Optics laboratories and builders of small inspection machines need to turn lenses, polarisers and samples to a commanded angle and leave them there, often for hours. We want a motorized rotary positioning stage with a 90 mm table, sold through instrument dealers. It turns without end and finds the same home at each start. With the power off, the user can turn it by hand and read the angle to 1°. Light must pass straight through it.

Dealers do the servicing. They must be able to regrease it with the work still mounted, and change the motor without factory adjustment. It works in dry, slightly dusty rooms.

It runs from our present controller: five-phase stepping motors with 0.72° steps, 24 V, 0.75 A a phase, 5 V for a home signal, and a cable with a nine-way D-sub socket. It bolts down from above with at least three M4 screws on an 80 mm square, or stands on edge on four M3 on 50 × 25 mm. The table takes our fixtures: M4 on a 50 mm square and a 50 mm circle, M3 on a 32 mm square.

This is a premium product; accuracy comes before price. We have turning, milling, grinding, gear cutting and sheet metal in house, and suppliers for castings, mouldings, printing, springs, circuit boards and finishes.

| Target | Value |
|---|---|
| Yearly volume | 300 |
| Payload; tilting moment | 6 kg; 5 N·m |
| Table torque | 2 N·m working, 4 N·m peak |
| Top speed | 25°/s |
| Smallest step | 0.004° |
| Lost motion on reversal | 0.05° at most |
| Holding with power off | 2 N·m |
| Clear aperture | at least 25 mm |
| Length × width × height | within 220 × 130 × 50 mm |
| Mass | 2.5 kg at most |
| Pull or downward push at connector | 100 N |

**Design reasoning**

## What the step size fixes

The motor moves 0.72° a step and the table must move 0.004°, so the ratio is 180:1. At 25°/s the motor then turns at 25 × 180 / 6 = 750 rpm.

I take 30 % efficiency for a reduction that locks itself. The peak of 4 N·m then asks 4 / (180 × 0.3) = 0.074 N·m of the motor. A 42 mm motor with 0.24 N·m of holding torque has about three times that. If the table jams, the same motor puts 0.24 × 180 × 0.3 = 13 N·m into the gearing, and the teeth must survive it.

The tilt of 5 N·m equals 6 kg hung 85 mm off the axis.

## Layout choices

| Choice | Taken | Alternative, and why it loses |
|---|---|---|
| Reduction | One worm and wheel | Two belt stages of 13.4:1: a 12-tooth pulley needs a 161-tooth partner, 102 mm across at 2 mm pitch. That is wider than the table, and belts don't hold with the power off |
| Motor | In line with the worm | Folded back behind the worm's housing: 46.5 + 70 + 42 = 158.5 mm wide, against 130 |
| Table bearing | One crossed-roller bearing, 50 × 66 × 8 | Two 50 × 65 × 7 ball bearings: 6 mm more height leaves 1 mm of the limit, and their preload must be set at assembly |
| Tooth play | Worm housing that slides, then clamps | Fixed centres: the 0.006 mm of play closes when they are 0.006 / (2 tan 20°) = 0.008 mm too near. A sprung worm must outpush 111 × tan 20° = 40 N at peak torque, and rubs all the time |

## Worm and wheel

Module 0.4 with 180 teeth gives a 72 mm pitch diameter. Module 0.5 would give 90 mm, the full width of the base. The worm has one start on 12 mm, so its lead angle is atan(0.4 / 12) = 1.9°. It locks while friction stays above about 0.03.

The wheel's throat wraps the worm, so two teeth share the load over the 6 mm face. In a jam the tooth force is 13 / 0.036 = 361 N, and each tooth's root, 0.97 mm thick and 0.9 mm below the tip, bends with up to 361 / 2 × 0.9 × 6 / (6 × 0.97²) = 173 MPa, when the load sits at the tip. Cast phosphor bronze yields at about 150 MPa, so a wrought grade that yields well above 173 MPa must be specified; the alloy isn't chosen yet. Flank pressure is estimated at 110 MPa at 2 N·m and 270 MPa in a jam, still to be tested. Wear of these fine teeth sets the rating, and no slip clutch guards them. That stays open until a wheel has been run at 2 N·m and stalled repeatedly; if its teeth fail, a clutch must go between motor and worm.

The wheel is phosphor bronze. The worm is hardened shaft steel, hard-turned and lapped, so no heat treatment follows the thread.

## A light path up the middle

A hollow spindle with a 30 mm bore carries everything that turns with the table. From the bottom up these are the ring nut, the bearing's inner ring, the wheel and the table. The wheel is shrunk onto a 54.04 mm seat (bore 54 H7), since any play there would become eccentricity in the mesh. The table centres on a 34 mm spigot.

Tilt loads the bearing with about 2 × 5000 / 57.5 = 174 N; it is rated at 6.2 kN. A clamp ring holds its outer ring.

## Setting the mesh on the bench

The worm carrier stands on an 8 mm ledge of the base. A lug beneath it hangs in a window, where two M4 screws push it and one M3 screw pulls it. Four M4 screws in 5 mm holes then clamp it from below. The fourth foot bolt would lie under this carrier, so the stage has three. Two 4 mm dowel holes in the underside bring the stage back to its place on the bench.

The carrier's bores step down from one end: 19, 15, 13.5 and 13 mm. Both bearing seats and the adapter's register are therefore bored in one setting. A preloaded angular-contact pair takes the thrust, held by a screwed cap; a ball bearing floats at the far end.

## Motor, hand knob and home

An adapter plate with a spigot on each face centres the coupling housing on the worm. A disc coupling without backlash takes up what misalignment is left. The motor has a second shaft end for a 35 mm knob; one turn moves the table 2°. The table's rim carries 360 marks. Their index line stands on the base's end opposite the motor, because at the front it would be hidden when the stage stands on edge.

A steel blade under the table passes a slotted optical sensor once a turn. Slots in the sensor's bracket trim home by ±1.4°. No cable crosses to the table.

The five motor leads run forward in a sleeve to a keyed plug inside the connector box. The D-sub comes wired, with a motor socket and a sensor plug on its leads, so nothing is soldered on the stage. Its plate stands on a milled floor that is bolted to the base.

## Pieces for 300 stages a year

Casting tools would pay back slowly, and the seats would need machining anyway.

| Pieces | Material | Process, and what it asks |
|---|---|---|
| Base, worm carrier, adapter plate, coupling housing, box floor, connector plate | Aluminium 6061-T6 | Milled, anodised; the carrier's seats, and the housing's, are each bored from one side |
| Table, spindle | Steel C45 | Turned, drilled, ground, nickelled; an undercut beside the spindle's bearing journal |
| Worm wheel | Phosphor bronze | Turned, drilled, hobbed |
| Worm shaft | Hardened shaft steel | Hard-turned, ground, lapped; centre holes |
| Clamp ring | Steel C45 | Laser-cut, countersunk, ground |
| Ring nut | Steel C45 | Turned; thread and face in one chucking |
| Bearing cap, worm spacer | Steel 11SMnPb30 | Turned |
| Knob | Aluminium 6061-T6 | Turned, rim hobbed |
| Index plate, bottom cover, box cover | Aluminium 5052-H32 | Laser-cut; box cover bent once |
| Sensor bracket; home flag | Steel DC01; stainless 304 | Laser-cut and bent |
| Sensor board; hood | FR4; acetal | Etched and soldered; milled |

Bought: motor, coupling, bearings, circlip, nuts, connectors, sensor, pillars, spacers, washers, sleeve, cable tie, foam strips, dowels and screws.

## Assembly and service

1. Bearing and clamp ring go into the base, then the spindle with its wheel, then the ring nut from below.
2. The worm is built into its carrier. The carrier is lowered 1.8 mm back, so that the worm passes the wheel's horns, and slid into mesh.
3. Coupling, then motor with housing and knob. The last coupling screw is tightened through a hole in the housing.
4. Box floor, sensor, table, connector plate and covers.

Grease enters through an M4 port in the carrier's end, with the work in place. To change the motor, the connector box comes off first, because it covers two of the housing's screws. Its end plate is screwed on from below, so the stage must be lifted off its bench. The motor's socket lies in front of the floor's screws, so its cable tie is cut and renewed. The worm and its mesh stay untouched.

## Check against the brief

| Target | Verdict |
|---|---|
| 300 a year | Met: no piece needs a casting or moulding tool |
| 6 kg, 5 N·m | Met: 174 N from tilt and 59 N of payload on a 6.2 kN bearing |
| 2 and 4 N·m, 25°/s | To be tested: needs 0.037 and 0.074 N·m at 750 rpm |
| 0.004° step | Met: 0.72 / 180 |
| Lost motion 0.05° | To be tested: 0.006 mm at 36 mm radius is 0.01° by design; wheel run-out and wear add to it |
| Holding, power off | To be tested under vibration; there is no brake |
| Aperture 25 mm | Met: 30 mm |
| 220 × 130 × 50 mm | Met: 195.4 × 117.5 × 43 mm, knob and index plate included |
| Mass 2.5 kg | Met: about 2.1 kg, from the volumes and weights of its pieces |
| Connector 100 N | Met: 100 × 47 / 8 × 5 / 8 = 367 N on an M3 floor screw when pushed down, and 100 × 15.5 / 2.25 × 14 / 25 = 386 N on an M2 plate screw when pulled. In stainless A2-70 these yield at 450 × 5.03 = 2264 N and 450 × 2.07 = 932 N; the parts list must still name that grade |
| Mounting and fixture holes | Met: three M4 feet, four M3 on edge, all table patterns |
| Endless turning; present controller | Met, with the pin order still to be checked: no cable crosses to the table; five-phase motor of 0.75 A a phase, home signal on 5 V, nine-pin D-sub plug. Not shown is that its pin order matches the controller's cable; the two must be compared before release |
| Same home at each start | One signal a turn; repeatability to be tested |
| Hand turning, 1° scale | Met in part: the index line stays in view both flat and on edge, though a user in front reads it from the side. The marks bear no numbers, so the angle must be counted from a known mark. Before release every tenth mark must get its number, printed above it on the rim, with 0 at the mark that meets the index line at home. The model still lacks them |
| Regreasing; motor change | Met; for the motor, the stage must leave its bench and the box must come off |
| Dust | To be tested: the table runs over a plain 0.5 mm gap |

There is no encoder, so a lost step stays unseen until the next home search.

design.py (build123d, millimetres) builds the pieces and their assembly, and ends with product, the parts list, where each made piece names the folder of its shop programs. Its other words: bodies: what moves as one, the first standing still; joins: how the copies of a body hold; joints: a tree, each at 0 in the pose drawn; flexible: thin and springy; couples: gears, screws, belts and cables; cables: drawn only; order: each copy with the way it comes from, and how far; show: about six seconds of the product at work; in_place: wound, tied or threaded where it sits; carries: the load of its use; yearly: how many are made in a year; spec: the ratings, loads, sizes and flows of such a product; drives: what moves each axis; tools: tool points with their payload. Part 1 of 2:

FILE: design.py
"""Motorized worm-drive rotary stage with a 90 mm table.

A five-phase stepper turns a single-start worm through a disc coupling; the worm drives a 180-tooth
wheel on a hollow spindle in one crossed-roller bearing. A full step of 0.72 deg turns the table 0.004 deg.
"""

import math

from build123d import *


PITCH = {2: 0.4, 2.5: 0.45, 3: 0.5, 4: 0.7}  # ISO metric coarse
CLEAR = {2: 2.4, 2.5: 2.9, 3: 3.4, 4: 4.5}  # clearance holes
SPOTFACE = {3: (6.2, 3.4), 4: (7.5, 4.4)}  # counterbores for cap screws: diameter, depth
CAP_HEAD = {2.5: (4.5, 2), 3: (5.5, 2.5), 4: (7, 3)}  # ISO 4762: diameter, key
SUNK_HEAD = {2: (4.48, 1.3), 3: (6.72, 2)}  # ISO 10642: diameter, key
PAN_HEAD = {2: (4, 1.6), 3: (5.6, 2.4), 4: (8, 3.1)}  # ISO 7045: diameter, height
SLIP = 0.02  # a spigot is this much under its bore
EDGE = 0.3  # broken edges
LEAD_IN = 0.5  # chamfer at seats and spigots
MILL_R, WALL_R = 3.5, 5  # inside corners that the cutters leave, in pockets and beside tall walls
DOWEL_D, DOWEL_L = 3, 8
DOWEL_TIGHT, DOWEL_FREE = 2.98, 3.2  # the holes in which a dowel is pressed, and in which it only clocks a piece that its seat centres
DOWEL_CORE, DOWEL_DEPTH, REAM_SHORT = 2.8, 5, 0.6


def polar(radius, angle, z=0):
    return (radius * math.cos(math.radians(angle)), radius * math.sin(math.radians(angle)), z)


def circle_of(count, radius, start, z):
    return [polar(radius, start + k * 360 / count, z) for k in range(count)]


# Worm gear, 180:1; the lead angle of 1.9 deg locks it with the current off
MODULE = 0.4
TEETH = 180
PRESSURE_ANGLE = 20
WHEEL_PITCH_D = MODULE * TEETH
WHEEL_OD = 74  # over the horns of its throat
WHEEL_T = 6
WHEEL_BORE = 54  # H7
WHEEL_SEAT = WHEEL_BORE + 0.04  # the wheel is shrunk on, so it has no play to sit off centre in
WORM_PITCH_D = 12
WORM_OD = WORM_PITCH_D + 2 * MODULE
WORM_ROOT_D = WORM_PITCH_D - 2.5 * MODULE
WORM_LEAD = math.pi * MODULE
WORM_ROOT_W = 0.27  # leaves 0.006 of backlash against a full wheel tooth, 0.01 deg at the table
WORM_L = 16
THROAT_R = WORM_PITCH_D / 2 - MODULE
HOB_R = WORM_PITCH_D / 2 + 1.25 * MODULE  # the hob is the worm's twin, with the root clearance added
LEAD_ANGLE = math.degrees(math.atan(MODULE / WORM_PITCH_D))
WORM_Y = (WHEEL_PITCH_D + WORM_PITCH_D) / 2
WORM_Z = 22
WHEEL_Z = WORM_Z - WHEEL_T / 2

# Base
BASE_HALF = 45
BASE_BACK = 70
LEDGE_H = 8
BASE_H = 34
BODY_BACK = 29
CORNER = 29.5  # the cut corners begin this far from the middle
PAD_FROM, PAD_T = 20, 1.5  # two pads for mounting on edge
PAD_Y = -BASE_HALF - PAD_T
PAD_HOLES = [(x, PAD_Y, z) for x in (-25, 25) for z in (3.5, 28.5)]  # M3
INDEX_PLATE = (15, 8, 0.91)
INDEX_W, INDEX_L, INDEX_DEPTH = 0.15, 4, 0.3  # the line that the scale is read by
FOOT = 40
FOOT_HOLES = [(FOOT, -FOOT, LEDGE_H), (-FOOT, -FOOT, LEDGE_H), (-FOOT, FOOT, LEDGE_H)]
FOOT_PIN_D, FOOT_PIN_CORE = 4, 3.8
FOOT_PINS = [(x, 25, 0) for x in (-FOOT, FOOT)]  # H7, for two ISO 2338 dowels that bring the stage back to its place
SPARE_HOLE = [(BASE_HALF, -25, 6.5)]  # M2
CHAMBER_D = 83  # room for wheel and flag
SHOULDER_D = 61  # under the main bearing's outer ring
RECESS_D, RECESS_DEPTH = 80.5, 2.2  # for the bottom cover
NOTCH_HALF, NOTCH_Z = 14, 22  # the home sensor reaches in here
TAP_DEPTH = {2: 5, 2.5: 5, 3: 6.5, 4: 7.5}  # full thread in blind holes

# Main bearing, its clamp ring and the bottom cover
MAIN_BORE, MAIN_OD, MAIN_W, MAIN_PITCH_D, MAIN_ROLLER = 50, 66, 8, 57.5, 3.5
MAIN_Z = 6
CLAMP_Z = MAIN_Z + MAIN_W
CHAMBER_Z = CLAMP_Z - 0.2  # more than the bearing's width may be short, so the ring always closes on it
CLAMP_OD, CLAMP_T, CLAMP_FLAT = 82, 2.5, 38  # the flat clears the worm
CLAMP_HOLES = circle_of(8, 36.5, 22.5, CLAMP_T)
BOTTOM_OD, BOTTOM_ID, BOTTOM_T = 80, 31, 1.9
BOTTOM_HOLES = circle_of(4, 35.5, 45, 0)

# Table
TABLE_D, TABLE_T, TABLE_TOP = 90, 8.5, 43
TABLE_Z = TABLE_TOP - TABLE_T
TABLE_TURN = 7
THROUGH_D = 30
TABLE_SPIGOT_D, TABLE_SPIGOT_L = 34, 3.5
TABLE_M4 = [(x, y, TABLE_T) for x in (-25, 25) for y in (-25, 25)] + circle_of(4, 25, 0, TABLE_T)
TABLE_M3 = [(x, y, TABLE_T) for x in (-16, 16) for y in (-16, 16)]
WORK_THREAD, WORK_DEPTH = 6, 7.3  # the work holes are blind, with a flat floor
TABLE_FIXING = circle_of(4, 21, 22.5, TABLE_T)
TABLE_DOWEL = [polar(21, -22.5)]  # clocks scale and flag to the spindle
TICKS = 360
TICK_L = (1.8, 2.5, 3.1)  # each degree, fifth, tenth; no longer than the cutter's flutes
TICK_CUTTER, TICK_DEPTH = 0.794, 0.07
TICK_R = (TABLE_D + TICK_CUTTER) / 2 - TICK_DEPTH

# Spindle and ring nut
SPINDLE_Z = 2.6
SPINDLE_L = TABLE_Z - SPINDLE_Z
NUT_THREAD, NUT_PITCH, NUT_OD = 48, 0.75, 55
NUT_T = MAIN_Z - SPINDLE_Z
NUT_PIN_D, NUT_PIN_DEPTH = 1.5, 2
NUT_PINS = circle_of(4, 25.8, 0, 0)  # for a face spanner
THREAD_L, RELIEF_W, RELIEF_D = 3.2, 1.5, 46.8
UNDERCUT_W, UNDERCUT_DEPTH = 0.9, 0.2  # beside ground shoulders
JOURNAL_TO = CLAMP_Z - SPINDLE_Z
FLANGE_D, FLANGE_T = 68, 3
SEAT_FROM = WHEEL_Z - SPINDLE_Z
GUIDE_D = WHEEL_BORE - 0.2  # leads the warm wheel onto its seat
FLANGE_FROM = SEAT_FROM + WHEEL_T
NECK_D = 50
REGISTER_DEPTH = TABLE_SPIGOT_L + 0.2
WHEEL_HOLES = circle_of(4, 31, 45, WHEEL_T)
WHEEL_DOWEL = [polar(31, 90, WHEEL_T)]

# Worm carrier and mesh adjuster
CARRIER_FROM, CARRIER_TO = -33, 45.5
CARRIER_FRONT = BODY_BACK + 0.5
CARRIER_EDGE = 0.7
STRIP_W, STRIP_T = 2, 0.7  # foam that closes the two slits between base and carrier
GREASE_PORT = [(CARRIER_FROM, 53, WORM_Z)]  # M4, in the far end
GREASE_D, GREASE_X = 3.3, -2  # its passage turns here, and opens on the back of the worm
HOLLOW_D = CHAMBER_D + 2  # clears wheel, flag and bearing boss
LUG_HALF, LUG_FRONT, LUG_BACK, LUG_Z = 18, 51, 60, 0.5
MESH_TRAVEL = 1.8  # the worm comes into the wheel's throat from this far back
WINDOW_HALF, WINDOW_FRONT, WINDOW_BACK = LUG_HALF + 0.1, LUG_FRONT - 0.5, LUG_BACK + MESH_TRAVEL + 0.2
ADJUST_Z = LEDGE_H / 2
PUSH_HOLES = [(x, BASE_BACK, ADJUST_Z) for x in (-12, 12)]
PULL_HOLE = [(0, BASE_BACK, ADJUST_Z)]
HOLD_HOLES = [(x, y, 0) for x in (-26, 26) for y in (53, 64)]
HOLD_D, HOLD_SPOT_D = 5, 8.2  # oversize, so that the carrier can move

# Worm shaft and its bearings, along x from the table's axis
JOURNAL_D, SHAFT_D, END_D, END_FLAT = 6, 8, 5, 2
BEARING_W = 5
THRUST_OD, THRUST_X = 15, 33.5
FAR_OD, FAR_X = 13, -30
TUNNEL_D, TUNNEL_FROM = 13.5, -20
CLIP_D, CLIP_SLOT, CLIP_T = 5.7, 0.8, 0.7
SHAFT_FROM, SHAFT_TO = -31.5, 63
FAR_FLOOR, FAR_CORE = SHAFT_FROM - 0.5, FAR_OD - 0.2  # the bore is blind
CAP_X = THRUST_X + 2 * BEARING_W
CAP_ID, CAP_NOSE, CAP_L = 12.4, 7, 11
CAP_NOSE_D = THRUST_OD - 0.2
CAP_THREAD, CAP_PITCH, CAP_TAP_DEPTH, CAP_CORE_DEPTH = 17, 1, 6, 7.6
CAP_SLOT_W, CAP_SLOT_DEPTH = 1.6, 1  # for a tube spanner
SPACER_OD, SPACER_L = 8.5, 6
LOCK_AF, LOCK_T = 10, 3  # two thin nuts, locked against each other; the outer one is the coupling's stop
LOCK_PITCH, LOCK_FROM, LOCK_TO = 0.5, CAP_X + SPACER_L - 1, CAP_X + SPACER_L + 2 * LOCK_T
LOCK_RELIEF_W, LOCK_RELIEF_D = 1.1, 5.2
FLAT_L = 7
WORM_RUN_OUT = (WORM_OD - SHAFT_D) / 2
CENTRE_D = 1.5  # centre holes, for turning and grinding

# Adapter plate and coupling housing; their x runs along the product's y, their y is up
PLATE_W, PLATE_H, ADAPTER_T = 58, 40, 8
PLATE_EDGE = 1
SPIGOT_D, SPIGOT_L = 20, 1.5  # into the housing
REGISTER_D, REGISTER_L = 19, SPIGOT_L + 0.2  # the carrier's seat for the adapter's other spigot
ADAPTER_HOLES = [(x, y, ADAPTER_T) for x in (-9.5, 18) for y in (-9, 9)]
LINE_DOWEL = [(16, 0, 0)]  # a dowel in the carrier and one in the housing clock them to the adapter
LINE_DOWEL_FREE = 3.1  # the spigots centre, the dowels only clock
HOUSING_X = CARRIER_TO + ADAPTER_T
HOUSING_L, HOUSING_FLANGE = 33, 8
FLANGE_HOLES = [(x, y, HOUSING_FLANGE) for x in (-24.5, 24.5) for y in (-15, 15)]
KEY_D = 3.5
KEY_HOLES = [(0, PLATE_H / 2, z) for z in (5, 19)]  # over the coupling's set screws
COUPLING_D, COUPLING_L, COUPLING_HUB, COUPLING_SCREW = 16, 20, 7.5, 3
COUPLING_X = LOCK_TO

# Motor; its face is NEMA 17
MOTOR_X = HOUSING_X + HOUSING_L
MOTOR_W, MOTOR_L = 42, 47
MOTOR_CORNER, MOTOR_BLEND, MOTOR_EDGE = 3, 2, 0.6
FRONT_CAP, REAR_CAP = 9.5, 11.5
STATOR_FLAT, STATOR_RIDGE = 13, (19.5, 16.5)
LAMINATION, LAMINATION_SEAM = 0.5, 0.05
PILOT_D, PILOT_L = 22, 2
MOTOR_HOLES = [(x, y, 0) for x in (-15.5, 15.5) for y in (-15.5, 15.5)]
MOTOR_THREAD, MOTOR_SPOT_DEPTH = 4.5, 6.5
FRONT_SHAFT, REAR_SHAFT = 20, 15
ROTOR_D = 25
BUSH_W, BUSH_Z, BUSH_SUNK, BUSH_PROUD = 7, 40.5, 3, 1

# Knob
KNOB_X = 136.5
KNOB_D, KNOB_T, HUB_D, HUB_L = 35, 7, 14, 6
KNOB_BORE_L, KNOB_VENT = 12.2, 3
SERRATIONS = 86  # hobbed, in the wheel's module
KNOB_SCREW_ANGLE = 140
KNOB_SCREW_Z = HUB_L / 2

# Connector box
BOX_FROM, BOX_TO = 45.7, 92
BOX_FRONT, BOX_BACK = -17.5, 20.4  # the motor needs room to move when the mesh is set
BOX_Z, BOX_TOP = 2, 38
STEP_X, STEP_Y = 62.2, 12.3  # the box steps round the housing's flange
COVER_T, PANEL_T = 0.91, 4.5
INSIDE_FRONT = BOX_FRONT + COVER_T
PANEL_MID = BOX_TO - PANEL_T / 2
COVER_TOP_HOLE = (PANEL_MID, 15, BOX_TOP)
COVER_SIDE_HOLE = (PANEL_MID, BOX_FRONT, 20.5)
FLOOR_T, FLOOR_FOOT_H, FLOOR_SEAT_T, FLOOR_STEP_X = 5, 11.5, 2.5, 64
FLOOR_FIXING = [(BASE_HALF, y, 10) for y in (-6, 2)]
FLOOR_HOLES = [(PANEL_MID, y, BOX_Z) for y in (-12, 13)]
PILLARS = [(60, y, BOX_Z) for y in (-13, 9.2)]  # the cover rests on them
PILLAR_AF, PILLAR_L, PILLAR_THREAD = 4, 30, 5
SLEEVE_D, SLEEVE_BORE, SLEEVE_Y, SLEEVE_FROM, SLEEVE_TO = 5, 4, 17.5, 85, 118.5
SLOT_END = 14.5
LEAD_D = 1

# The motor's in-line connector lies across the box floor, its mouth toward the sleeve
INLINE, INLINE_PLUG, INLINE_OUT = (13, 14, 6), (7, 12, 4.4), 3
INLINE_X, INLINE_Y, INLINE_Z = 73, 5, BOX_Z + FLOOR_T
TIE_W, TIE_T, TIE_HEAD, TIE_HOLE_D = 2.5, 1, (5, 4.7, 3.6), 3.2
TIE_Y = INLINE_Y - 8
TIE_SPAN = INLINE[1] + TIE_T
TIE_HOLES = [(INLINE_X + way * TIE_SPAN / 2, TIE_Y, BOX_Z) for way in (-1, 1)]

# D-sub plug, shell size E (IEC 60807-3)
DSUB_Y, DSUB_Z = -1, 20
DSUB_FLANGE = (12.5, 30.8, 0.8)
DSUB_SHELL, DSUB_SHELL_L, DSUB_WALL = (9.2, 17.7), 5.9, 0.4
DSUB_BACK, DSUB_BACK_L = (10.7, 19.3), 4.3
DSUB_CUTOUT, DSUB_CUTOUT_R = (11.4, 20), 2.8
DSUB_POSTS = [(0, y, 0) for y in (-12.5, 12.5)]
DSUB_PINS = [(1.42, 2.77 * k, 0) for k in (2, 1, 0, -1, -2)] + [(-1.42, 2.77 * k, 0) for k in (1.5, 0.5, -0.5, -1.5)]
DSUB_CUP = 8  # the solder cups end this far behind the flange
DSUB_DIMPLES = [(way * DSUB_SHELL[0] / 2, y, 3.5) for way in (-1, 1) for y in (-3.5, 0, 3.5)]
DIMPLE_R, DIMPLE_DEPTH = 1.5, 0.25
POST_AF, POST_L, POST_STUD = 4.75, 5.8, 5

# Home sensor
FLAG_R, FLAG_T, FLAG_L, FLAG_W, FLAG_FOOT, BLADE_W, BLADE_H = 40.5, 0.46, 12, 13, 8, 5, 3.7
FLAG_HOLES = [(32.5, y, 0) for y in (-3.5, 3.5)]
FLAG_TURN = math.degrees(math.asin(BLADE_W / 2 / FLAG_R))  # turning clockwise, the blade's leading edge cuts the beam at the scale's zero
FLAG_FIXING = [tuple(Vector(p).rotate(Axis.Z, FLAG_TURN)) for p in FLAG_HOLES]
BRACKET_T, BRACKET_W, BRACKET_SHELF, BRACKET_LEG, BRACKET_TOP = 1.21, 23, 11.5, 11.6, 25.6
BRACKET_FIXING = [(BASE_HALF, y, 17.3) for y in (-4, 4)]
BRACKET_PLAY = 2  # slots, to set home with a hexagon key while the cover is off
STANDOFF_L = 1
BOARD_Z = BRACKET_TOP + STANDOFF_L
BOARD_T, BOARD_W, BOARD_FROM, BOARD_TO = 1.6, 22, -3.2, 28  # from the middle of the sensor
BOARD_TAIL_FROM, BOARD_TAIL_W = 15.5, 10.6  # passes between the pillars
BOARD_HOLE_D = 2.2
BOARD_HOLES = [(12, y, 0) for y in (-7.5, 7.5)]
BOARD_TOP = BOARD_Z + BOARD_T
HOOD_R, HOOD_HALF = 43.5, NOTCH_HALF - BRACKET_PLAY / 2 - 0.2  # the hood stands on the board and closes the base's notch under the table's rim
HOOD_STEP, HOOD_WALL, HOOD_TO = BOX_FROM - FLAG_R, 8.5, 15  # from the middle of the sensor
HOOD_EAR_T, HOOD_H = 2, BOX_TOP - COVER_T - 0.3 - BOARD_TOP
HOOD_ROOM_FROM, HOOD_ROOM_W, HOOD_CORNER_R = 4.5, 9.6, 1.8  # over the board's parts
SENSOR, SENSOR_GAP, SENSOR_GAP_DEPTH = (5, 4.2, 5.2), 2, 3.5
SOCKET, PLUG = (7.6, 7.9, 4.8), (6.8, 6.7, 3.6)
SOCKET_PITCH, PLUG_OUT = 2, 2

UP = (Align.CENTER, Align.CENTER, Align.MIN)
DOWN = (Align.CENTER, Align.CENTER, Align.MAX)
PX, NX, PY, NY, PZ, NZ = (1, 0, 0), (-1, 0, 0), (0, 1, 0), (0, -1, 0), (0, 0, 1), (0, 0, -1)


def at_height(points, z):
    return [(x, y, z) for x, y, _ in points]


def moved(points, dx=0, dy=0, dz=0):
    return [(x + dx, y + dy, z + dz) for x, y, z in points]


def on_end(points, x):
    """Points of the drive line's cross-section, in the product's coordinates."""
    return [(x, WORM_Y + u, WORM_Z + v) for u, v, _ in points]


def facing(points, normal):
    """A place at each point, with its z out of the face."""
    return [Plane(point, z_dir=normal).location for point in points]


def bore(d, depth):
    Cylinder(d / 2, depth, align=DOWN, mode=Mode.SUBTRACT)


def blind_thread(size, depth=None):
    """A tapped hole, drilled three pitches deeper than its thread."""
    depth = depth or TAP_DEPTH[size]
    bore(size, depth)
    bore(size - PITCH[size], depth + 3 * PITCH[size])


def dowel_hole(d, core=DOWEL_CORE):
    bore(d, DOWEL_DEPTH)
    bore(core, DOWEL_DEPTH + REAM_SHORT)
    countersink(d + 2 * EDGE)


def spigot_seat(d, depth, lead_in):
    bore(d, depth)
    Cone(d / 2, d / 2 + lead_in, lead_in, align=DOWN, mode=Mode.SUBTRACT)


def counterbore(size, through):
    bore(CLEAR[size], through)
    bore(*SPOTFACE[size])


def countersink(d):
    Cone(0, d / 2, d / 2, align=DOWN, mode=Mode.SUBTRACT)


def block(x0, x1, y0, y1, z0, z1, mode=Mode.ADD):
    with Locations((x0, y0, z0)):
        Box(x1 - x0, y1 - y0, z1 - z0, align=Align.MIN, mode=mode)


def turned(profile):
    """The half section of a turned piece, from (diameter, z) corners."""
    with BuildSketch(Plane.XZ) as section:
        with BuildLine():
            Polyline([(d / 2, z) for d, z in profile], close=True)
        make_face()
    return section.sketch


def ring_section(inner, outer, length, edge):
    return turned([(inner + 2 * edge, 0), (outer - 2 * edge, 0), (outer, edge), (outer, length - edge), (outer - 2 * edge, length),
                   (inner + 2 * edge, length), (inner, length - edge), (inner, edge)])


def bent_section(plane, along, across, t):
    """Sheet bent square at an inner radius of its thickness; the outer corner is the origin, the legs are signed."""
    u, v = math.copysign(t, along), math.copysign(t, across)
    with BuildSketch(plane) as section:
        with BuildLine():
            FilletPolyline((along, 0), (0, 0), (0, across), radius=2 * t)
            FilletPolyline((along, v), (u, v), (u, across), radius=t)
            Line((along, 0), (along, v))
            Line((0, across), (u, across))
        make_face()
    return section.sketch


def plate_outline(width, height):
    with BuildSketch() as outline:
        Rectangle(width, height)
        chamfer(outline.vertices(), PLATE_EDGE)
    return outline.sketch


def d_outline(width, length, radius):
    """The D of a D-sub: its flanks lean 10 deg, its wide side is +x."""
    wide = length / 2 + radius * (math.tan(math.radians(50)) - 1)
    narrow = wide - width * math.tan(math.radians(10))
    with BuildSketch() as outline:
        Polygon((width / 2, -wide), (width / 2, wide), (-width / 2, narrow), (-width / 2, -narrow), align=None)
        fillet(outline.vertices(), radius)
    return outline.sketch


def base_body_outline():
    half = [(CORNER, PAD_Y - 1), (CORNER, -BASE_HALF), (BASE_HALF, -CORNER), (BASE_HALF, BODY_BACK)]
    with BuildSketch() as outline:
        Polygon(*half, *[(-x, y) for x, y in reversed(half)], align=None)
        Circle(CHAMBER_D / 2)  # the boss round the main bearing
        fillet([v for v in outline.vertices() if abs(v.X) < FOOT and (abs(v.Y - BODY_BACK) < 0.01 or abs(v.Y + BASE_HALF) < 0.01)], WALL_R)
    return outline.sketch


def make_base():
    with BuildPart() as base:
        block(-BASE_HALF, BASE_HALF, PAD_Y, BASE_BACK, 0, LEDGE_H)
        chamfer(base.edges().group_by(Axis.Z)[-1].sort_by(Axis.Y)[-1], EDGE)
        extrude(base_body_outline(), BASE_H)
        block(-BASE_HALF, BASE_HALF, BODY_BACK, BASE_BACK, CHAMBER_Z, BASE_H, Mode.SUBTRACT)
        block(-BASE_HALF, BASE_HALF, PAD_Y - 1, PAD_Y, 0, BASE_H, Mode.SUBTRACT)
        for x0, x1 in ((-BASE_HALF, -CORNER), (-PAD_FROM, PAD_FROM), (CORNER, BASE_HALF)):
            block(x0, x1, PAD_Y, -BASE_HALF, 0, BASE_H, Mode.SUBTRACT)
        with Locations((0, 0, BASE_H)):
            bore(CHAMBER_D, BASE_H - CHAMBER_Z)
            bore(MAIN_OD, BASE_H - MAIN_Z)
            bore(SHOULDER_D, BASE_H)
        with Locations((0, 0, CHAMBER_Z)):
            Cone(MAIN_OD / 2, MAIN_OD / 2 + LEAD_IN, LEAD_IN, align=DOWN, mode=Mode.SUBTRACT)
        Cylinder(RECESS_D / 2, RECESS_DEPTH, align=UP, mode=Mode.SUBTRACT)
        block(0, BASE_HALF, -NOTCH_HALF, NOTCH_HALF, NOTCH_Z, BASE_H, Mode.SUBTRACT)
        with BuildSketch():
            with Locations((0, (WINDOW_FRONT + WINDOW_BACK) / 2)):
                RectangleRounded(2 * WINDOW_HALF, WINDOW_BACK - WINDOW_FRONT, MILL_R)
        extrude(amount=LEDGE_H, mode=Mode.SUBTRACT)
        with Locations(*FOOT_HOLES):
            counterbore(4, LEDGE_H)
        with Locations(*facing(FOOT_PINS, NZ)):
            dowel_hole(FOOT_PIN_D, FOOT_PIN_CORE)
        with Locations(*facing(HOLD_HOLES, NZ)):
            bore(HOLD_D, LEDGE_H)
            bore(HOLD_SPOT_D, SPOTFACE[4][1])
        with Locations(*facing(PUSH_HOLES, PY)):
            bore(4, BASE_BACK - WINDOW_BACK)
        with Locations(*facing(PULL_HOLE, PY)):
            counterbore(3, BASE_BACK - WINDOW_BACK)
        with Locations(*at_height(CLAMP_HOLES, CHAMBER_Z), *facing(PAD_HOLES, NY), *facing(FLOOR_FIXING, PX)):
            blind_thread(3)
        with Locations(*facing(at_height(BOTTOM_HOLES, RECESS_DEPTH), NZ), *facing(SPARE_HOLE, PX)):
            blind_thread(2)
        with Locations(*facing(BRACKET_FIXING, PX)):
            bore(2.5, TAP_DEPTH[2.5])
    return base.part


def make_index_plate():
    """From the middle of its upper edge, on the glued face."""
    width, height, t = INDEX_PLATE
    with BuildPart() as plate:
        block(-width / 2, width / 2, -height, 0, 0, t)
        block(-INDEX_W / 2, INDEX_W / 2, -INDEX_L, 0, t - INDEX_DEPTH, t, Mode.SUBTRACT)
    return plate.part


def carrier_outline():
    with BuildSketch() as outline:
        with Locations(((CARRIER_FROM + CARRIER_TO) / 2, (CARRIER_FRONT + BASE_BACK) / 2)):
            Rectangle(CARRIER_TO - CARRIER_FROM, BASE_BACK - CARRIER_FRONT)
    return outline.sketch


def lug_outline():
    with BuildSketch() as outline:
        with Locations((0, (LUG_FRONT + LUG_BACK) / 2)):
            RectangleRounded(2 * LUG_HALF, LUG_BACK - LUG_FRONT, MILL_R)
    return outline.sketch


def make_worm_carrier():
    """Its origin is the base's, on the table's axis."""
    with BuildPart() as carrier:
        extrude(Pos(Z=LEDGE_H) * carrier_outline(), BASE_H - LEDGE_H)
        top = carrier.edges().group_by(Axis.Z)[-1]
        chamfer([top.sort_by(Axis.X)[0], top.sort_by(Axis.Y)[-1]], CARRIER_EDGE)
        extrude(Pos(Z=LUG_Z) * lug_outline(), LEDGE_H - LUG_Z)
        Cylinder(HOLLOW_D / 2, BASE_H, align=UP, mode=Mode.SUBTRACT)
        with Locations(*facing([(CARRIER_TO, WORM_Y, WORM_Z)], PX)):
            bore(FAR_CORE, CARRIER_TO - FAR_FLOOR)
            bore(FAR_OD, CARRIER_TO - FAR_FLOOR - REAM_SHORT)
            bore(TUNNEL_D, CARRIER_TO - TUNNEL_FROM)
            spigot_seat(REGISTER_D, REGISTER_L, EDGE)
        with Locations(*facing([(CARRIER_TO - REGISTER_L, WORM_Y, WORM_Z)], PX)):
            spigot_seat(THRUST_OD, CARRIER_TO - REGISTER_L - THRUST_X, EDGE)
        with Locations(*facing(on_end(ADAPTER_HOLES, CARRIER_TO), PX)):
            blind_thread(3)
        with Locations(*facing(on_end(LINE_DOWEL, CARRIER_TO), PX)):
            dowel_hole(DOWEL_TIGHT)
        with Locations(*facing(GREASE_PORT, NX)):
            bore(4, TAP_DEPTH[4])
            bore(GREASE_D, GREASE_X - CARRIER_FROM + GREASE_D / 2)
        with Locations(*facing([(GREASE_X, WORM_Y, WORM_Z)], NY)):
            bore(GREASE_D, GREASE_PORT[0][1] - WORM_Y)
        with Locations(*facing(at_height(HOLD_HOLES, LEDGE_H), NZ)):
            blind_thread(4)
        with Locations(*facing([(0, LUG_BACK, ADJUST_Z)], PY)):
            bore(3, LUG_BACK - LUG_FRONT)
    return carrier.part


def make_adapter_plate():
    with BuildPart() as plate:
        extrude(plate_outline(PLATE_W, PLATE_H), ADAPTER_T)
        Cylinder((REGISTER_D - SLIP) / 2, SPIGOT_L, align=DOWN)
        with Locations((0, 0, ADAPTER_T)):
            Cylinder((SPIGOT_D - SLIP) / 2, SPIGOT_L, align=UP)
        levels = plate.edges().group_by(Axis.Z)
        chamfer(levels[0] + levels[-1], EDGE)
        with Locations(*facing([(0, 0, -SPIGOT_L)], NZ)):
            spigot_seat(THRUST_OD, ADAPTER_T + 2 * SPIGOT_L, EDGE)
        with Locations((0, 0, ADAPTER_T + SPIGOT_L)):
            bore(CAP_THREAD, CAP_TAP_DEPTH)
            bore(CAP_THREAD - CAP_PITCH, CAP_CORE_DEPTH)
        with Locations(*ADAPTER_HOLES):
            counterbore(3, ADAPTER_T)
        with Locations(*at_height(FLANGE_HOLES, ADAPTER_T)):
            bore(4, ADAPTER_T)
        with Locations(*at_height(LINE_DOWEL, ADAPTER_T), *facing(LINE_DOWEL, NZ)):
            spigot_seat(LINE_DOWEL_FREE, ADAPTER_T, EDGE)
    return plate.part


def make_coupling_housing():
    with BuildPart() as housing:
        extrude(plate_outline(PLATE_W, PLATE_H), HOUSING_FLANGE)
        extrude(plate_outline(PLATE_H, PLATE_H), HOUSING_L)
        with Locations((0, 0, HOUSING_L)):
            bore(SPIGOT_D, HOUSING_L)
            spigot_seat(PILOT_D, PILOT_L + 0.5, LEAD_IN)
        Cone(SPIGOT_D / 2 + LEAD_IN, SPIGOT_D / 2, LEAD_IN, align=UP, mode=Mode.SUBTRACT)
        with Locations(*facing(MOTOR_HOLES, NZ)):
            bore(CLEAR[3], HOUSING_L)
            bore(SPOTFACE[3][0], MOTOR_SPOT_DEPTH)
        with Locations(*facing(LINE_DOWEL, NZ)):
            dowel_hole(DOWEL_TIGHT)
        with Locations(*FLANGE_HOLES):
            counterbore(4, HOUSING_FLANGE)
        with Locations(*facing(KEY_HOLES, PY)):
            bore(KEY_D, PLATE_H / 2)
    return housing.part


def tick_length(degree):
    return TICK_L[(degree % 5 == 0) + (degree % 10 == 0)]


def make_table():
    spigot = TABLE_SPIGOT_D - SLIP
    with BuildPart() as table:
        revolve(turned([(THROUGH_D, -TABLE_SPIGOT_L), (spigot - 2 * LEAD_IN, -TABLE_SPIGOT_L), (spigot, LEAD_IN - TABLE_SPIGOT_L), (spigot, 0), (TABLE_D, 0),
                        (TABLE_D, TABLE_T - LEAD_IN), (TABLE_D - 2 * LEAD_IN, TABLE_T), (THROUGH_D + 2 * EDGE, TABLE_T), (THROUGH_D, TABLE_T - EDGE)]), Axis.Z)
        for size, holes in ((4, TABLE_M4), (3, TABLE_M3)):
            with Locations(*holes):
                bore(size, WORK_THREAD)
                bore(size - PITCH[size], WORK_DEPTH)
                countersink(size + EDGE)
        with Locations(*TABLE_FIXING):
            counterbore(4, TABLE_T)
        with Locations(*facing(TABLE_DOWEL, NZ)):
            dowel_hole(DOWEL_FREE)
        with Locations(*facing(FLAG_FIXING, NZ)):
            blind_thread(2)
        for length in TICK_L:
            with Locations(*[polar(TICK_R, k) for k in range(TICKS) if tick_length(k) == length]):
                Cylinder(TICK_CUTTER / 2, length, align=UP, mode=Mode.SUBTRACT)
    return table.part


def make_spindle():
    top = FLANGE_FROM + FLANGE_T
    undercut, start = MAIN_BORE - 2 * UNDERCUT_DEPTH, THREAD_L + RELIEF_W
    with BuildPart() as spindle:
        revolve(turned([(THROUGH_D, EDGE), (THROUGH_D + 2 * EDGE, 0), (NUT_THREAD - 2 * LEAD_IN, 0), (NUT_THREAD, LEAD_IN), (NUT_THREAD, THREAD_L), (RELIEF_D, THREAD_L),
                        (RELIEF_D, start), (MAIN_BORE - 2 * LEAD_IN, start), (MAIN_BORE, start + LEAD_IN), (MAIN_BORE, JOURNAL_TO - UNDERCUT_W),
                        (undercut, JOURNAL_TO - UNDERCUT_W), (undercut, JOURNAL_TO), (GUIDE_D - 2 * EDGE, JOURNAL_TO), (GUIDE_D, JOURNAL_TO + EDGE),
                        (GUIDE_D, SEAT_FROM - LEAD_IN), (WHEEL_SEAT, SEAT_FROM), (WHEEL_SEAT, FLANGE_FROM),
                        (FLANGE_D, FLANGE_FROM), (FLANGE_D, top), (NECK_D, top), (NECK_D, SPINDLE_L - EDGE), (NECK_D - 2 * EDGE, SPINDLE_L),
                        (TABLE_SPIGOT_D + 2 * LEAD_IN, SPINDLE_L), (TABLE_SPIGOT_D, SPINDLE_L - LEAD_IN), (TABLE_SPIGOT_D, SPINDLE_L - REGISTER_DEPTH),
                        (THROUGH_D, SPINDLE_L - REGISTER_DEPTH)]), Axis.Z)
        with Locations(*at_height(TABLE_FIXING, SPINDLE_L)):
            blind_thread(4)
        with Locations(*at_height(TABLE_DOWEL, SPINDLE_L)):
            dowel_hole(DOWEL_TIGHT)
        with Locations(*at_height(WHEEL_HOLES, top)):
            bore(CLEAR[3], FLANGE_T)
        with Locations(*at_height(WHEEL_DOWEL, top)):
            spigot_seat(DOWEL_TIGHT, FLANGE_T, EDGE)
    return spindle.part


def hobbed_outline(teeth, outer):
    pressure, pitch_d = math.radians(PRESSURE_ANGLE), MODULE * teeth
    involute = lambda angle: math.tan(angle) - angle
    half = lambda r: math.degrees(WORM_LEAD / 2 / pitch_d + involute(pressure) - involute(math.acos(pitch_d / 2 * math.cos(pressure) / r)))
    radii = root, _, tip = pitch_d / 2 - 1.25 * MODULE, pitch_d / 2, outer / 2
    step, edges = 360 / teeth, []
    for middle in (k * step for k in range(teeth)):
        edges += [Edge.make_three_point_arc(*points) for points in (
            [polar(r, middle - half(r)) for r in radii],
            [polar(tip, middle + side * half(tip)) for side in (-1, 0, 1)],
            [polar(r, middle + half(r)) for r in reversed(radii)],
            [polar(root, middle + angle) for angle in (half(root), step / 2, step - half(root))])]
    return Face(Wire(edges))


def flank_point(height, depth, side):
    """The point of the wheel's flank that the worm touches at this height over its axis, and this far inside the pitch line."""
    wheel_r, worm_r, slope, screw = WHEEL_PITCH_D / 2, WORM_PITCH_D / 2, math.tan(math.radians(PRESSURE_ANGLE)), WORM_LEAD / (2 * math.pi)
    reach = math.hypot(worm_r + depth, height)
    thread = side * (WORM_LEAD / 4 - (reach - worm_r) * slope) + screw * math.asin(height / reach)
    touch = depth / (side * slope * (worm_r + depth) / reach + screw * height / reach**2)
    angle = math.atan2(touch, wheel_r - depth) + (thread - touch) / wheel_r
    return polar(math.hypot(touch, wheel_r - depth), math.degrees(angle), WHEEL_T / 2 + height)


def gap_section(height):
    root = math.sqrt(HOB_R**2 - height**2) - WORM_PITCH_D / 2
    left, right = ([flank_point(height, root - k * 1.4 * MODULE, side) for k in range(3)] for side in (-1, 1))
    return Face(Wire([Edge.make_three_point_arc(*left), Edge.make_line(left[2], right[2]), Edge.make_three_point_arc(*reversed(right)), Edge.make_line(right[0], left[0])]))


def make_worm_wheel():
    """Its throat wraps 60 deg of the worm, so two teeth bear along their whole face: 110 MPa at 2 N m, 270 MPa if the motor stalls."""
    with BuildPart() as gap:
        loft([gap_section((WHEEL_T + 1) * k / 6) for k in range(-3, 4)])
    with BuildPart() as wheel:
        with BuildSketch(Plane.XZ):
            Rectangle(WHEEL_OD / 2, WHEEL_T, align=Align.MIN)
            with Locations((WORM_Y, WHEEL_T / 2)):
                Circle(THROAT_R, mode=Mode.SUBTRACT)
        revolve(axis=Axis.Z)
        with Locations((0, 0, WHEEL_T)):
            spigot_seat(WHEEL_BORE, WHEEL_T, LEAD_IN)
        with Locations(*WHEEL_HOLES):
            bore(3, WHEEL_T)
        with Locations(*WHEEL_DOWEL):
            spigot_seat(DOWEL_FREE, WHEEL_T, EDGE)
        with PolarLocations(0, TEETH, start_angle=180 / TEETH):
            add(gap.part, mode=Mode.SUBTRACT)
    return wheel.part


def make_worm_shaft():
    """Along z, from the middle of the worm."""
    shoulder, undercut, relief = FAR_X + BEARING_W, JOURNAL_D - 2 * UNDERCUT_DEPTH, LOCK_FROM - LOCK_RELIEF_W
    mouth = WORM_ROOT_W + (WORM_OD + 0.2 - WORM_ROOT_D) * math.tan(math.radians(PRESSURE_ANGLE))
    with BuildSketch(Plane.XZ) as gap:
        Polygon((WORM_ROOT_D / 2, -WORM_ROOT_W / 2), (WORM_OD / 2 + 0.1, -mouth / 2), (WORM_OD / 2 + 0.1, mouth / 2), (WORM_ROOT_D / 2, WORM_ROOT_W / 2), align=None)
    one_turn = sweep(gap.sketch, Helix(WORM_LEAD, WORM_LEAD, WORM_PITCH_D / 2), is_frenet=True)
    turns = math.ceil((WORM_L / 2 + WORM_RUN_OUT) / WORM_LEAD)
    with BuildPart() as shaft:
        revolve(turned([(0, SHAFT_FROM), (JOURNAL_D - 2 * EDGE, SHAFT_FROM), (JOURNAL_D, SHAFT_FROM + EDGE), (JOURNAL_D, FAR_X - CLIP_SLOT), (CLIP_D, FAR_X - CLIP_SLOT),
                        (CLIP_D, FAR_X), (JOURNAL_D, FAR_X), (JOURNAL_D, shoulder - UNDERCUT_W), (undercut, shoulder - UNDERCUT_W), (undercut, shoulder), (SHAFT_D, shoulder),
                        (SHAFT_D, -WORM_L / 2 - WORM_RUN_OUT), (WORM_OD, -WORM_L / 2), (WORM_OD, WORM_L / 2), (SHAFT_D, WORM_L / 2 + WORM_RUN_OUT),
                        (SHAFT_D, THRUST_X), (undercut, THRUST_X), (undercut, THRUST_X + UNDERCUT_W), (JOURNAL_D, THRUST_X + UNDERCUT_W), (JOURNAL_D, relief),
                        (LOCK_RELIEF_D, relief), (LOCK_RELIEF_D, LOCK_FROM), (JOURNAL_D, LOCK_FROM), (JOURNAL_D, LOCK_TO - LEAD_IN), (END_D - SLIP / 2, LOCK_TO),
                        (END_D - SLIP / 2, SHAFT_TO - EDGE), (END_D - 2 * EDGE, SHAFT_TO), (0, SHAFT_TO)]), Axis.Z)
        for k in range(-turns, turns):
            add(Pos(Z=k * WORM_LEAD) * one_turn, mode=Mode.SUBTRACT)
        block(-END_D, END_D, END_FLAT, END_D, SHAFT_TO - FLAT_L, SHAFT_TO, Mode.SUBTRACT)
        with Locations((0, 0, SHAFT_TO), *facing([(0, 0, SHAFT_FROM)], NZ)):
            Cone(0, CENTRE_D / 2, CENTRE_D * math.cos(math.radians(30)), align=DOWN, mode=Mode.SUBTRACT)
    return shaft.part


def make_clamp_ring():
    with BuildPart() as ring:
        Cylinder(CLAMP_OD / 2, CLAMP_T, align=UP)
        Hole(SHOULDER_D / 2)
        block(-CLAMP_OD, CLAMP_OD, CLAMP_FLAT, CLAMP_OD, 0, CLAMP_T, Mode.SUBTRACT)
        with Locations(*CLAMP_HOLES):
            bore(CLEAR[3], CLAMP_T)
            countersink(SUNK_HEAD[3][0])
    return ring.part


def make_ring_nut():
    """M48 x 0.75; it clamps the main bearing's inner ring."""
    with BuildPart() as nut:
        revolve(ring_section(NUT_THREAD, NUT_OD, NUT_T, EDGE / 2), Axis.Z)
        with Locations(*facing(NUT_PINS, NZ)):
            bore(NUT_PIN_D, NUT_PIN_DEPTH)
    return nut.part


def make_bearing_cap():
    """Screws through the adapter plate onto the thrust bearings' outer rings, so the worm has no end play."""
    nose, lead = CAP_NOSE_D, CAP_THREAD - 2 * LEAD_IN
    with BuildPart() as cap:
        revolve(turned([(CAP_ID, 0), (nose - 2 * EDGE, 0), (nose, EDGE), (nose, CAP_NOSE), (lead, CAP_NOSE), (CAP_THREAD, CAP_NOSE + LEAD_IN),
                        (CAP_THREAD, CAP_L - EDGE), (CAP_THREAD - 2 * EDGE, CAP_L), (CAP_ID, CAP_L)]), Axis.Z)
        with Locations((0, 0, CAP_L)):
            Box(2 * CAP_THREAD, CAP_SLOT_W, CAP_SLOT_DEPTH, align=DOWN, mode=Mode.SUBTRACT)
    return cap.part


def make_worm_spacer():
    with BuildPart() as spacer:
        revolve(ring_section(JOURNAL_D + 0.1, SPACER_OD, SPACER_L, EDGE / 2), Axis.Z)
    return spacer.part


def make_knob():
    top = HUB_L + KNOB_T
    with BuildPart() as knob:
        revolve(turned([(END_D, 0), (HUB_D - 2 * EDGE, 0), (HUB_D, EDGE), (HUB_D, HUB_L), (KNOB_D - 2 * LEAD_IN, HUB_L), (KNOB_D, HUB_L + LEAD_IN),
                        (KNOB_D, top - LEAD_IN), (KNOB_D - 2 * LEAD_IN, top), (KNOB_VENT, top), (KNOB_VENT, KNOB_BORE_L), (END_D, KNOB_BORE_L)]), Axis.Z)
        extrude(hobbed_outline(SERRATIONS, KNOB_D + 0.2), top, dir=PZ, mode=Mode.INTERSECT)
        with Locations(*facing([(HUB_D / 2, 0, KNOB_SCREW_Z)], PX)):
            bore(3, HUB_D / 2)
    return knob.part


def make_bottom_cover():
    with BuildPart() as cover:
        with BuildSketch():
            Circle(BOTTOM_OD / 2)
            Circle(BOTTOM_ID / 2, mode=Mode.SUBTRACT)
        extrude(amount=BOTTOM_T)
        with Locations(*facing(BOTTOM_HOLES, NZ)):
            bore(CLEAR[2], BOTTOM_T)
            countersink(SUNK_HEAD[2][0])
    return cover.part


def on_floor(points):
    """Points of the product in the box floor's coordinates."""
    return moved(points, -BASE_HALF, 0, -BOX_Z)


def floor_outline():
    step, end = FLOOR_STEP_X - BASE_HALF, BOX_TO - BASE_HALF
    with BuildSketch() as outline:
        Polygon((0, INSIDE_FRONT), (end, INSIDE_FRONT), (end, BOX_BACK), (step, BOX_BACK), (step, STEP_Y), (0, STEP_Y), align=None)
        fillet(outline.vertices().sort_by_distance((step, STEP_Y, 0))[0], MILL_R)
    return outline.sketch


def make_box_floor():
    """From its lower edge at the base's face. It carries the push and pull on the D-sub."""
    end = BOX_TO - BASE_HALF
    with BuildPart() as floor:
        extrude(floor_outline(), FLOOR_T)
        block(0, FLOOR_T, INSIDE_FRONT, STEP_Y, 0, FLOOR_FOOT_H)
        block(end - PANEL_T, end, INSIDE_FRONT, BOX_BACK, FLOOR_SEAT_T, FLOOR_T, Mode.SUBTRACT)
        with Locations(*facing(on_floor(FLOOR_FIXING), NX)):
            bore(CLEAR[3], FLOOR_T)
        with Locations(*facing(on_floor(FLOOR_HOLES + PILLARS), NZ)):
            bore(CLEAR[2], FLOOR_T)
        with Locations(*facing(on_floor(PILLARS), NZ)):
            countersink(SUNK_HEAD[2][0])
        with Locations(*facing(on_floor(TIE_HOLES), NZ)):
            bore(TIE_HOLE_D, FLOOR_T)
    return floor.part


def make_box_cover():
    """From the outer corner of its bend, at the end toward the table."""
    top_hole, side_hole = moved([COVER_TOP_HOLE, COVER_SIDE_HOLE], -BOX_FROM, -BOX_FRONT, -BOX_TOP)
    with BuildPart() as cover:
        extrude(bent_section(Plane.YZ, BOX_BACK - BOX_FRONT, BOX_Z - BOX_TOP, COVER_T), BOX_TO - BOX_FROM, dir=PX)
        block(0, STEP_X - BOX_FROM, STEP_Y - BOX_FRONT, BOX_BACK - BOX_FRONT, -COVER_T, 0, Mode.SUBTRACT)
        with Locations(top_hole, *facing([side_hole], NY)):
            bore(CLEAR[2], COVER_T)
    return cover.part


def on_panel(point):
    """A point of the product in the connector plate's coordinates."""
    x, y, z = point
    return (y - DSUB_Y, z - DSUB_Z, x - BOX_TO)


PANEL_LOW = on_panel((BOX_TO - PANEL_T, INSIDE_FRONT, BOX_Z + FLOOR_SEAT_T))
PANEL_HIGH = on_panel((BOX_TO, BOX_BACK, BOX_TOP - COVER_T))
PANEL_EDGE_HOLES = [(on_panel(Vector(point) - Vector(out) * t), turn) for point, out, t, turn in (
    (COVER_TOP_HOLE, PZ, COVER_T, PY), (COVER_SIDE_HOLE, NY, COVER_T, NX), *[(hole, NZ, FLOOR_SEAT_T, NY) for hole in FLOOR_HOLES])]


def panel_outline():
    (x0, y0, _), (x1, y1, _) = PANEL_LOW, PANEL_HIGH
    slot_x, slot_y, _ = on_panel((BOX_TO, SLOT_END, WORM_Z))
    with BuildSketch() as outline:
        Polygon((x0, y0), (x1, y0), (x1, y1), (x0 + COVER_T, y1), (x0, y1 - COVER_T), align=None)  # one corner clears the cover's bend
        with Locations((x1, slot_y)):  # grips the lead sleeve
            SlotOverall(2 * (x1 - slot_x), SLEEVE_D - 0.2, mode=Mode.SUBTRACT)
    return outline.sketch


def make_connector_plate():
    """From the middle of the D-sub's cut-out, on the outer face."""
    with BuildPart() as plate:
        extrude(panel_outline(), PANEL_T, dir=NZ)
        extrude(d_outline(*DSUB_CUTOUT, DSUB_CUTOUT_R), PANEL_T, dir=NZ, mode=Mode.SUBTRACT)
        with Locations(*DSUB_POSTS):
            bore(3, PANEL_T)
        for point, normal in PANEL_EDGE_HOLES:
            with Locations(*facing([point], normal)):
                blind_thread(2)
    return plate.part


def make_sensor_bracket():
    """From the outer corner of its bend, at the base's face."""
    with BuildPart() as bracket:
        extrude(bent_section(Plane.XZ, BRACKET_SHELF, -BRACKET_LEG, BRACKET_T), BRACKET_W / 2, both=True)
        with BuildSketch(Plane.YZ):
            with Locations(*[(y, z - BRACKET_TOP) for _, y, z in BRACKET_FIXING]):
                SlotCenterToCenter(BRACKET_PLAY, CLEAR[2.5])
        extrude(amount=BRACKET_T, mode=Mode.SUBTRACT)
        with Locations(*moved(BOARD_HOLES, FLAG_R - BASE_HALF)):
            bore(CLEAR[2], BRACKET_T)
    return bracket.part


FLAG_X = FLAG_R + FLAG_T / 2


def make_home_flag():
    """From the outer corner of its bend."""
    with BuildPart() as flag:
        extrude(bent_section(Plane.XZ, -FLAG_L, -BLADE_H, FLAG_T), BLADE_W / 2, both=True)
        block(-FLAG_L, FLAG_FOOT - FLAG_L, -FLAG_W / 2, FLAG_W / 2, -FLAG_T, 0)
        with Locations(*moved(FLAG_HOLES, -FLAG_X)):
            bore(CLEAR[2], FLAG_T)
    return flag.part


def board_outline():
    half = [(BOARD_FROM, -BOARD_W / 2), (BOARD_TAIL_FROM, -BOARD_W / 2), (BOARD_TAIL_FROM, -BOARD_TAIL_W / 2), (BOARD_TO, -BOARD_TAIL_W / 2)]
    with BuildSketch() as outline:
        Polygon(*half, *[(x, -y) for x, y in reversed(half)], align=None)
        fillet(outline.vertices().group_by(Axis.X)[1], 1)
    return outline.sketch


def make_sensor_board():
    with BuildPart() as board:
        extrude(board_outline(), BOARD_T)
        with Locations(*at_height(BOARD_HOLES, BOARD_T)):
            bore(BOARD_HOLE_D, BOARD_T)
    return board.part


def hood_outline():
    neck, body = BASE_HALF - FLAG_R + 0.5, BRACKET_W / 2
    half = [(0, -HOOD_HALF), (neck - HOOD_HALF + body, -HOOD_HALF), (neck, -body), (HOOD_TO, -body)]
    with BuildSketch() as outline:
        Polygon(*half, *[(x, -y) for x, y in reversed(half)], align=None)
        fillet(outline.vertices().filter_by_position(Axis.X, neck - 0.1, neck + 0.1), HOOD_CORNER_R)
        with Locations((-FLAG_R, 0)):
            Circle(HOOD_R, mode=Mode.SUBTRACT)
    return outline.sketch


def hood_room_outline():
    with BuildSketch() as outline:
        with Locations((HOOD_ROOM_FROM, 0)):
            RectangleRounded(HOOD_TO, HOOD_ROOM_W, HOOD_CORNER_R, align=(Align.MIN, Align.CENTER))
    return outline.sketch


def make_sensor_hood():
    """From the middle of the sensor, on the board. It parts the gear chamber from the box, and the board's screws hold it by its ears"""
    with BuildPart() as hood:
        extrude(hood_outline(), HOOD_H, dir=PZ)
        block(0, HOOD_STEP, -NOTCH_HALF, NOTCH_HALF, BASE_H - BOARD_TOP, HOOD_H, Mode.SUBTRACT)
        block(HOOD_WALL, HOOD_TO, -NOTCH_HALF, NOTCH_HALF, HOOD_EAR_T, HOOD_H, Mode.SUBTRACT)
        extrude(hood_room_outline(), HOOD_EAR_T + 0.2, dir=PZ, mode=Mode.SUBTRACT)
        with Locations(*at_height(BOARD_HOLES, HOOD_EAR_T)):
            bore(CLEAR[2], HOOD_EAR_T)
    return hood.part


# Bought pieces


def make_main_outer_ring():
    track, reach, middle = MAIN_PITCH_D + 0.5, MAIN_ROLLER * 0.7, MAIN_W / 2
    with BuildPart() as ring:  # the V is the rollers' track
        revolve(turned([(track, 0), (MAIN_OD - 2 * EDGE, 0), (MAIN_OD, EDGE), (MAIN_OD, MAIN_W - EDGE), (MAIN_OD - 2 * EDGE, MAIN_W), (track, MAIN_W),
                        (track, middle + reach), (track + 2 * reach, middle), (track, middle - reach)]), Axis.Z)
    return ring.part


def make_main_inner_ring():
    rim, reach, middle = MAIN_PITCH_D - 0.5, MAIN_ROLLER * 0.7, MAIN_W / 2
    with BuildPart() as ring:
        revolve(turned([(MAIN_BORE, EDGE), (MAIN_BORE + 2 * EDGE, 0), (rim, 0), (rim, middle - reach), (MAIN_PITCH_D, middle - reach), (MAIN_PITCH_D + 2 * reach, middle),
                        (MAIN_PITCH_D, middle + reach), (rim, middle + reach), (rim, MAIN_W), (MAIN_BORE + 2 * EDGE, MAIN_W), (MAIN_BORE, MAIN_W - EDGE)]), Axis.Z)
    return ring.part


def inner_ring_d(outer):
    return JOURNAL_D + 0.32 * (outer - JOURNAL_D)


def make_ball_inner_ring(outer):
    with BuildPart() as ring:
        Cylinder(inner_ring_d(outer) / 2, BEARING_W, align=UP)
        Hole(JOURNAL_D / 2)
    return ring.part


def make_ball_outer_ring(outer):
    land, lip = outer - 1.8, inner_ring_d(outer) + 0.4
    with BuildPart() as ring:
        revolve(turned([(land, 0), (outer - EDGE, 0), (outer, EDGE / 2), (outer, BEARING_W - EDGE / 2), (outer - EDGE, BEARING_W), (land, BEARING_W),
                        (land, BEARING_W - EDGE), (lip, BEARING_W - EDGE), (lip, EDGE), (land, EDGE)]), Axis.Z)
    return ring.part

def make_circlip():
    inner, lug, lug_w, gap, back = CLIP_D / 2 - SLIP, 2.7, 2.4, 1.5, 1.3  # DIN 471
    across = (gap + lug_w) / 2
    with BuildPart() as clip:
        with BuildSketch():
            with Locations((0, 0.2 * back)):
                Circle(inner + 0.8 * back)
            with Locations((-across, -0.6 * inner), (across, -0.6 * inner)):
                Rectangle(lug_w, inner + lug, align=(Align.CENTER, Align.MAX))
            Circle(inner + lug, mode=Mode.INTERSECT)
            Circle(inner, mode=Mode.SUBTRACT)
            Rectangle(gap, inner + 2 * lug, align=(Align.CENTER, Align.MAX), mode=Mode.SUBTRACT)
            with Locations((-across, -3.9), (across, -3.9)):
                Circle(0.6, mode=Mode.SUBTRACT)
        extrude(amount=CLIP_T)
    return clip.part


def make_nut(size, across, height):
    corners, edge = 1.2 * across, 0.06 * across
    with BuildPart() as nut:
        with BuildSketch():
            RegularPolygon(across / 2, 6, major_radius=False)
            Circle(size / 2, mode=Mode.SUBTRACT)
        extrude(amount=height)
        revolve(turned([(0, 0), (across, 0), (corners, edge), (corners, height - edge), (across, height), (0, height)]), Axis.Z, mode=Mode.INTERSECT)
    return nut.part


def make_pillar():
    with BuildPart() as pillar:
        with BuildSketch():
            RegularPolygon(PILLAR_AF / 2, 6, major_radius=False)
        extrude(amount=PILLAR_L)
        with Locations((0, 0, PILLAR_L), *facing([(0, 0, 0)], NZ)):
            bore(2, PILLAR_THREAD)
    return pillar.part


COUPLING_HOLES = [(0, COUPLING_D / 2, z) for z in (COUPLING_SCREW, COUPLING_L - COUPLING_SCREW)]


def make_coupling():
    with BuildPart() as coupling:
        revolve(ring_section(END_D, COUPLING_D, COUPLING_L, EDGE), Axis.Z)
        for z in (COUPLING_HUB, COUPLING_L - COUPLING_HUB - 1):  # the two packs of discs
            revolve(turned([(COUPLING_D - 4, z), (COUPLING_D, z), (COUPLING_D, z + 1), (COUPLING_D - 4, z + 1)]), Axis.Z, mode=Mode.SUBTRACT)
        with Locations((0, 0, COUPLING_L - COUPLING_HUB)):
            bore(END_D + 2, COUPLING_L - 2 * COUPLING_HUB)
        with Locations(*facing(COUPLING_HOLES, PY)):
            bore(3, COUPLING_D / 2)
    return coupling.part


def cross_recess(head, top):
    with Locations((0, 0, top)):
        for angle in (0, 90):
            Box(0.55 * head, 0.14 * head, 0.25 * head, rotation=(0, 0, angle), align=DOWN, mode=Mode.SUBTRACT)


def motor_cap_outline():
    with BuildSketch() as outline:
        Rectangle(MOTOR_W, MOTOR_W)
        chamfer(outline.vertices(), MOTOR_CORNER)
        fillet(outline.vertices(), MOTOR_BLEND)
    return outline.sketch


def make_motor_front_cap():
    """The motor's pieces stand on its flange face, with the body toward +z and the leads toward -x."""
    with BuildPart() as cap:
        extrude(motor_cap_outline(), FRONT_CAP, dir=PZ)
        fillet(cap.edges().group_by(Axis.Z)[0], MOTOR_EDGE)
        Cylinder((PILOT_D - SLIP) / 2, PILOT_L, align=DOWN)
        Hole(END_D / 2 + 0.05)
        with Locations(*facing(MOTOR_HOLES, NZ)):
            bore(3, MOTOR_THREAD)
    return cap.part


def make_motor_stator():
    corner = [Vector(MOTOR_W / 2, STATOR_FLAT), Vector(*STATOR_RIDGE), Vector(*reversed(STATOR_RIDGE)), Vector(STATOR_FLAT, MOTOR_W / 2)]
    stack = MOTOR_L - FRONT_CAP - REAR_CAP
    with BuildSketch() as lamination:
        Polygon(*[point.rotate(Axis.Z, angle) for angle in (0, 90, 180, 270) for point in corner], align=None)
    with BuildPart() as seam:
        extrude(lamination.sketch, LAMINATION_SEAM, dir=PZ)
        extrude(offset(lamination.sketch, -LAMINATION_SEAM, kind=Kind.INTERSECTION, mode=Mode.PRIVATE), LAMINATION_SEAM, dir=PZ, mode=Mode.SUBTRACT)
    with BuildPart() as stator:
        extrude(Pos(Z=FRONT_CAP) * lamination.sketch, stack, dir=PZ)
        Hole(ROTOR_D / 2 + 0.1)
        with Locations(*[(0, 0, FRONT_CAP + k * LAMINATION) for k in range(1, round(stack / LAMINATION))]):
            add(seam.part, mode=Mode.SUBTRACT)
    return stator.part


def make_motor_rear_cap():
    with BuildPart() as cap:
        extrude(Pos(Z=MOTOR_L - REAR_CAP) * motor_cap_outline(), REAR_CAP, dir=PZ)
        fillet(cap.edges().group_by(Axis.Z)[-1], MOTOR_EDGE)
        Hole(END_D / 2 + 0.05)
        with Locations(*facing([(-MOTOR_W / 2, 0, BUSH_Z)], NX)):
            Box(BUSH_W, BUSH_W, BUSH_SUNK, align=DOWN, mode=Mode.SUBTRACT)
        with Locations(*at_height(MOTOR_HOLES, MOTOR_L)):  # the four tie screws' sunk heads
            bore(7, 3)
            with Locations((0, 0, -3)):
                Cylinder(PAN_HEAD[3][0] / 2, PAN_HEAD[3][1], align=UP)
            cross_recess(PAN_HEAD[3][0], PAN_HEAD[3][1] - 3)
    return cap.part


def make_motor_rotor():
    with BuildPart() as rotor:
        with Locations((0, 0, -FRONT_SHAFT)):
            Cylinder((END_D - SLIP / 2) / 2, FRONT_SHAFT + MOTOR_L + REAR_SHAFT, align=UP)
        chamfer(rotor.edges().filter_by(GeomType.CIRCLE), EDGE)
        with Locations((0, 0, FRONT_CAP + 0.2)):
            Cylinder(ROTOR_D / 2, MOTOR_L - FRONT_CAP - REAR_CAP - 0.4, align=UP)
        block(-END_D, END_D, END_FLAT, END_D, -FRONT_SHAFT, -5, Mode.SUBTRACT)
        with Locations(Rot(Z=KNOB_SCREW_ANGLE)):
            block(END_FLAT, END_D, -END_D, END_D, MOTOR_L + 0.5, MOTOR_L + REAR_SHAFT, Mode.SUBTRACT)
    return rotor.part


def make_motor_bush():
    with BuildPart() as bush:
        with Locations(*facing([(-MOTOR_W / 2 - BUSH_PROUD, 0, BUSH_Z)], NX)):
            Box(BUSH_W, BUSH_W, BUSH_SUNK + BUSH_PROUD, align=DOWN)
            Box(BUSH_W - 2, BUSH_W - 2, BUSH_SUNK, align=DOWN, mode=Mode.SUBTRACT)
    return bush.part


def make_lead_sleeve():
    with BuildPart() as sleeve:
        Cylinder(SLEEVE_D / 2, SLEEVE_TO - SLEEVE_FROM, align=UP)
        Hole(SLEEVE_BORE / 2)
    return sleeve.part


def dsub_insert_outline():
    return d_outline(*[size - 2 * DSUB_WALL for size in DSUB_SHELL], 2.2)


def make_dsub_shell():
    width, length, t = DSUB_FLANGE
    with BuildPart() as shell:
        with BuildSketch():
            RectangleRounded(width, length, 1)
        extrude(amount=t)
        extrude(d_outline(*DSUB_SHELL, 2.6), t + DSUB_SHELL_L, dir=PZ)
        extrude(d_outline(*DSUB_BACK, 2.6), DSUB_BACK_L, dir=NZ)
        extrude(dsub_insert_outline(), t + DSUB_SHELL_L, both=True, mode=Mode.SUBTRACT)
        with Locations(*at_height(DSUB_POSTS, t)):
            bore(3.1, t)
        with Locations(*[(x + math.copysign(DIMPLE_R - DIMPLE_DEPTH, x), y, z) for x, y, z in DSUB_DIMPLES]):
            Sphere(DIMPLE_R, rotation=(0, 0, 90), mode=Mode.SUBTRACT)
    return shell.part


def make_dsub_insert():
    with BuildPart() as insert:
        extrude(Pos(Z=DSUB_FLANGE[2]) * dsub_insert_outline(), DSUB_FLANGE[2] + DSUB_BACK_L, dir=NZ)
        with Locations(*DSUB_PINS):
            Hole(0.5)
    return insert.part
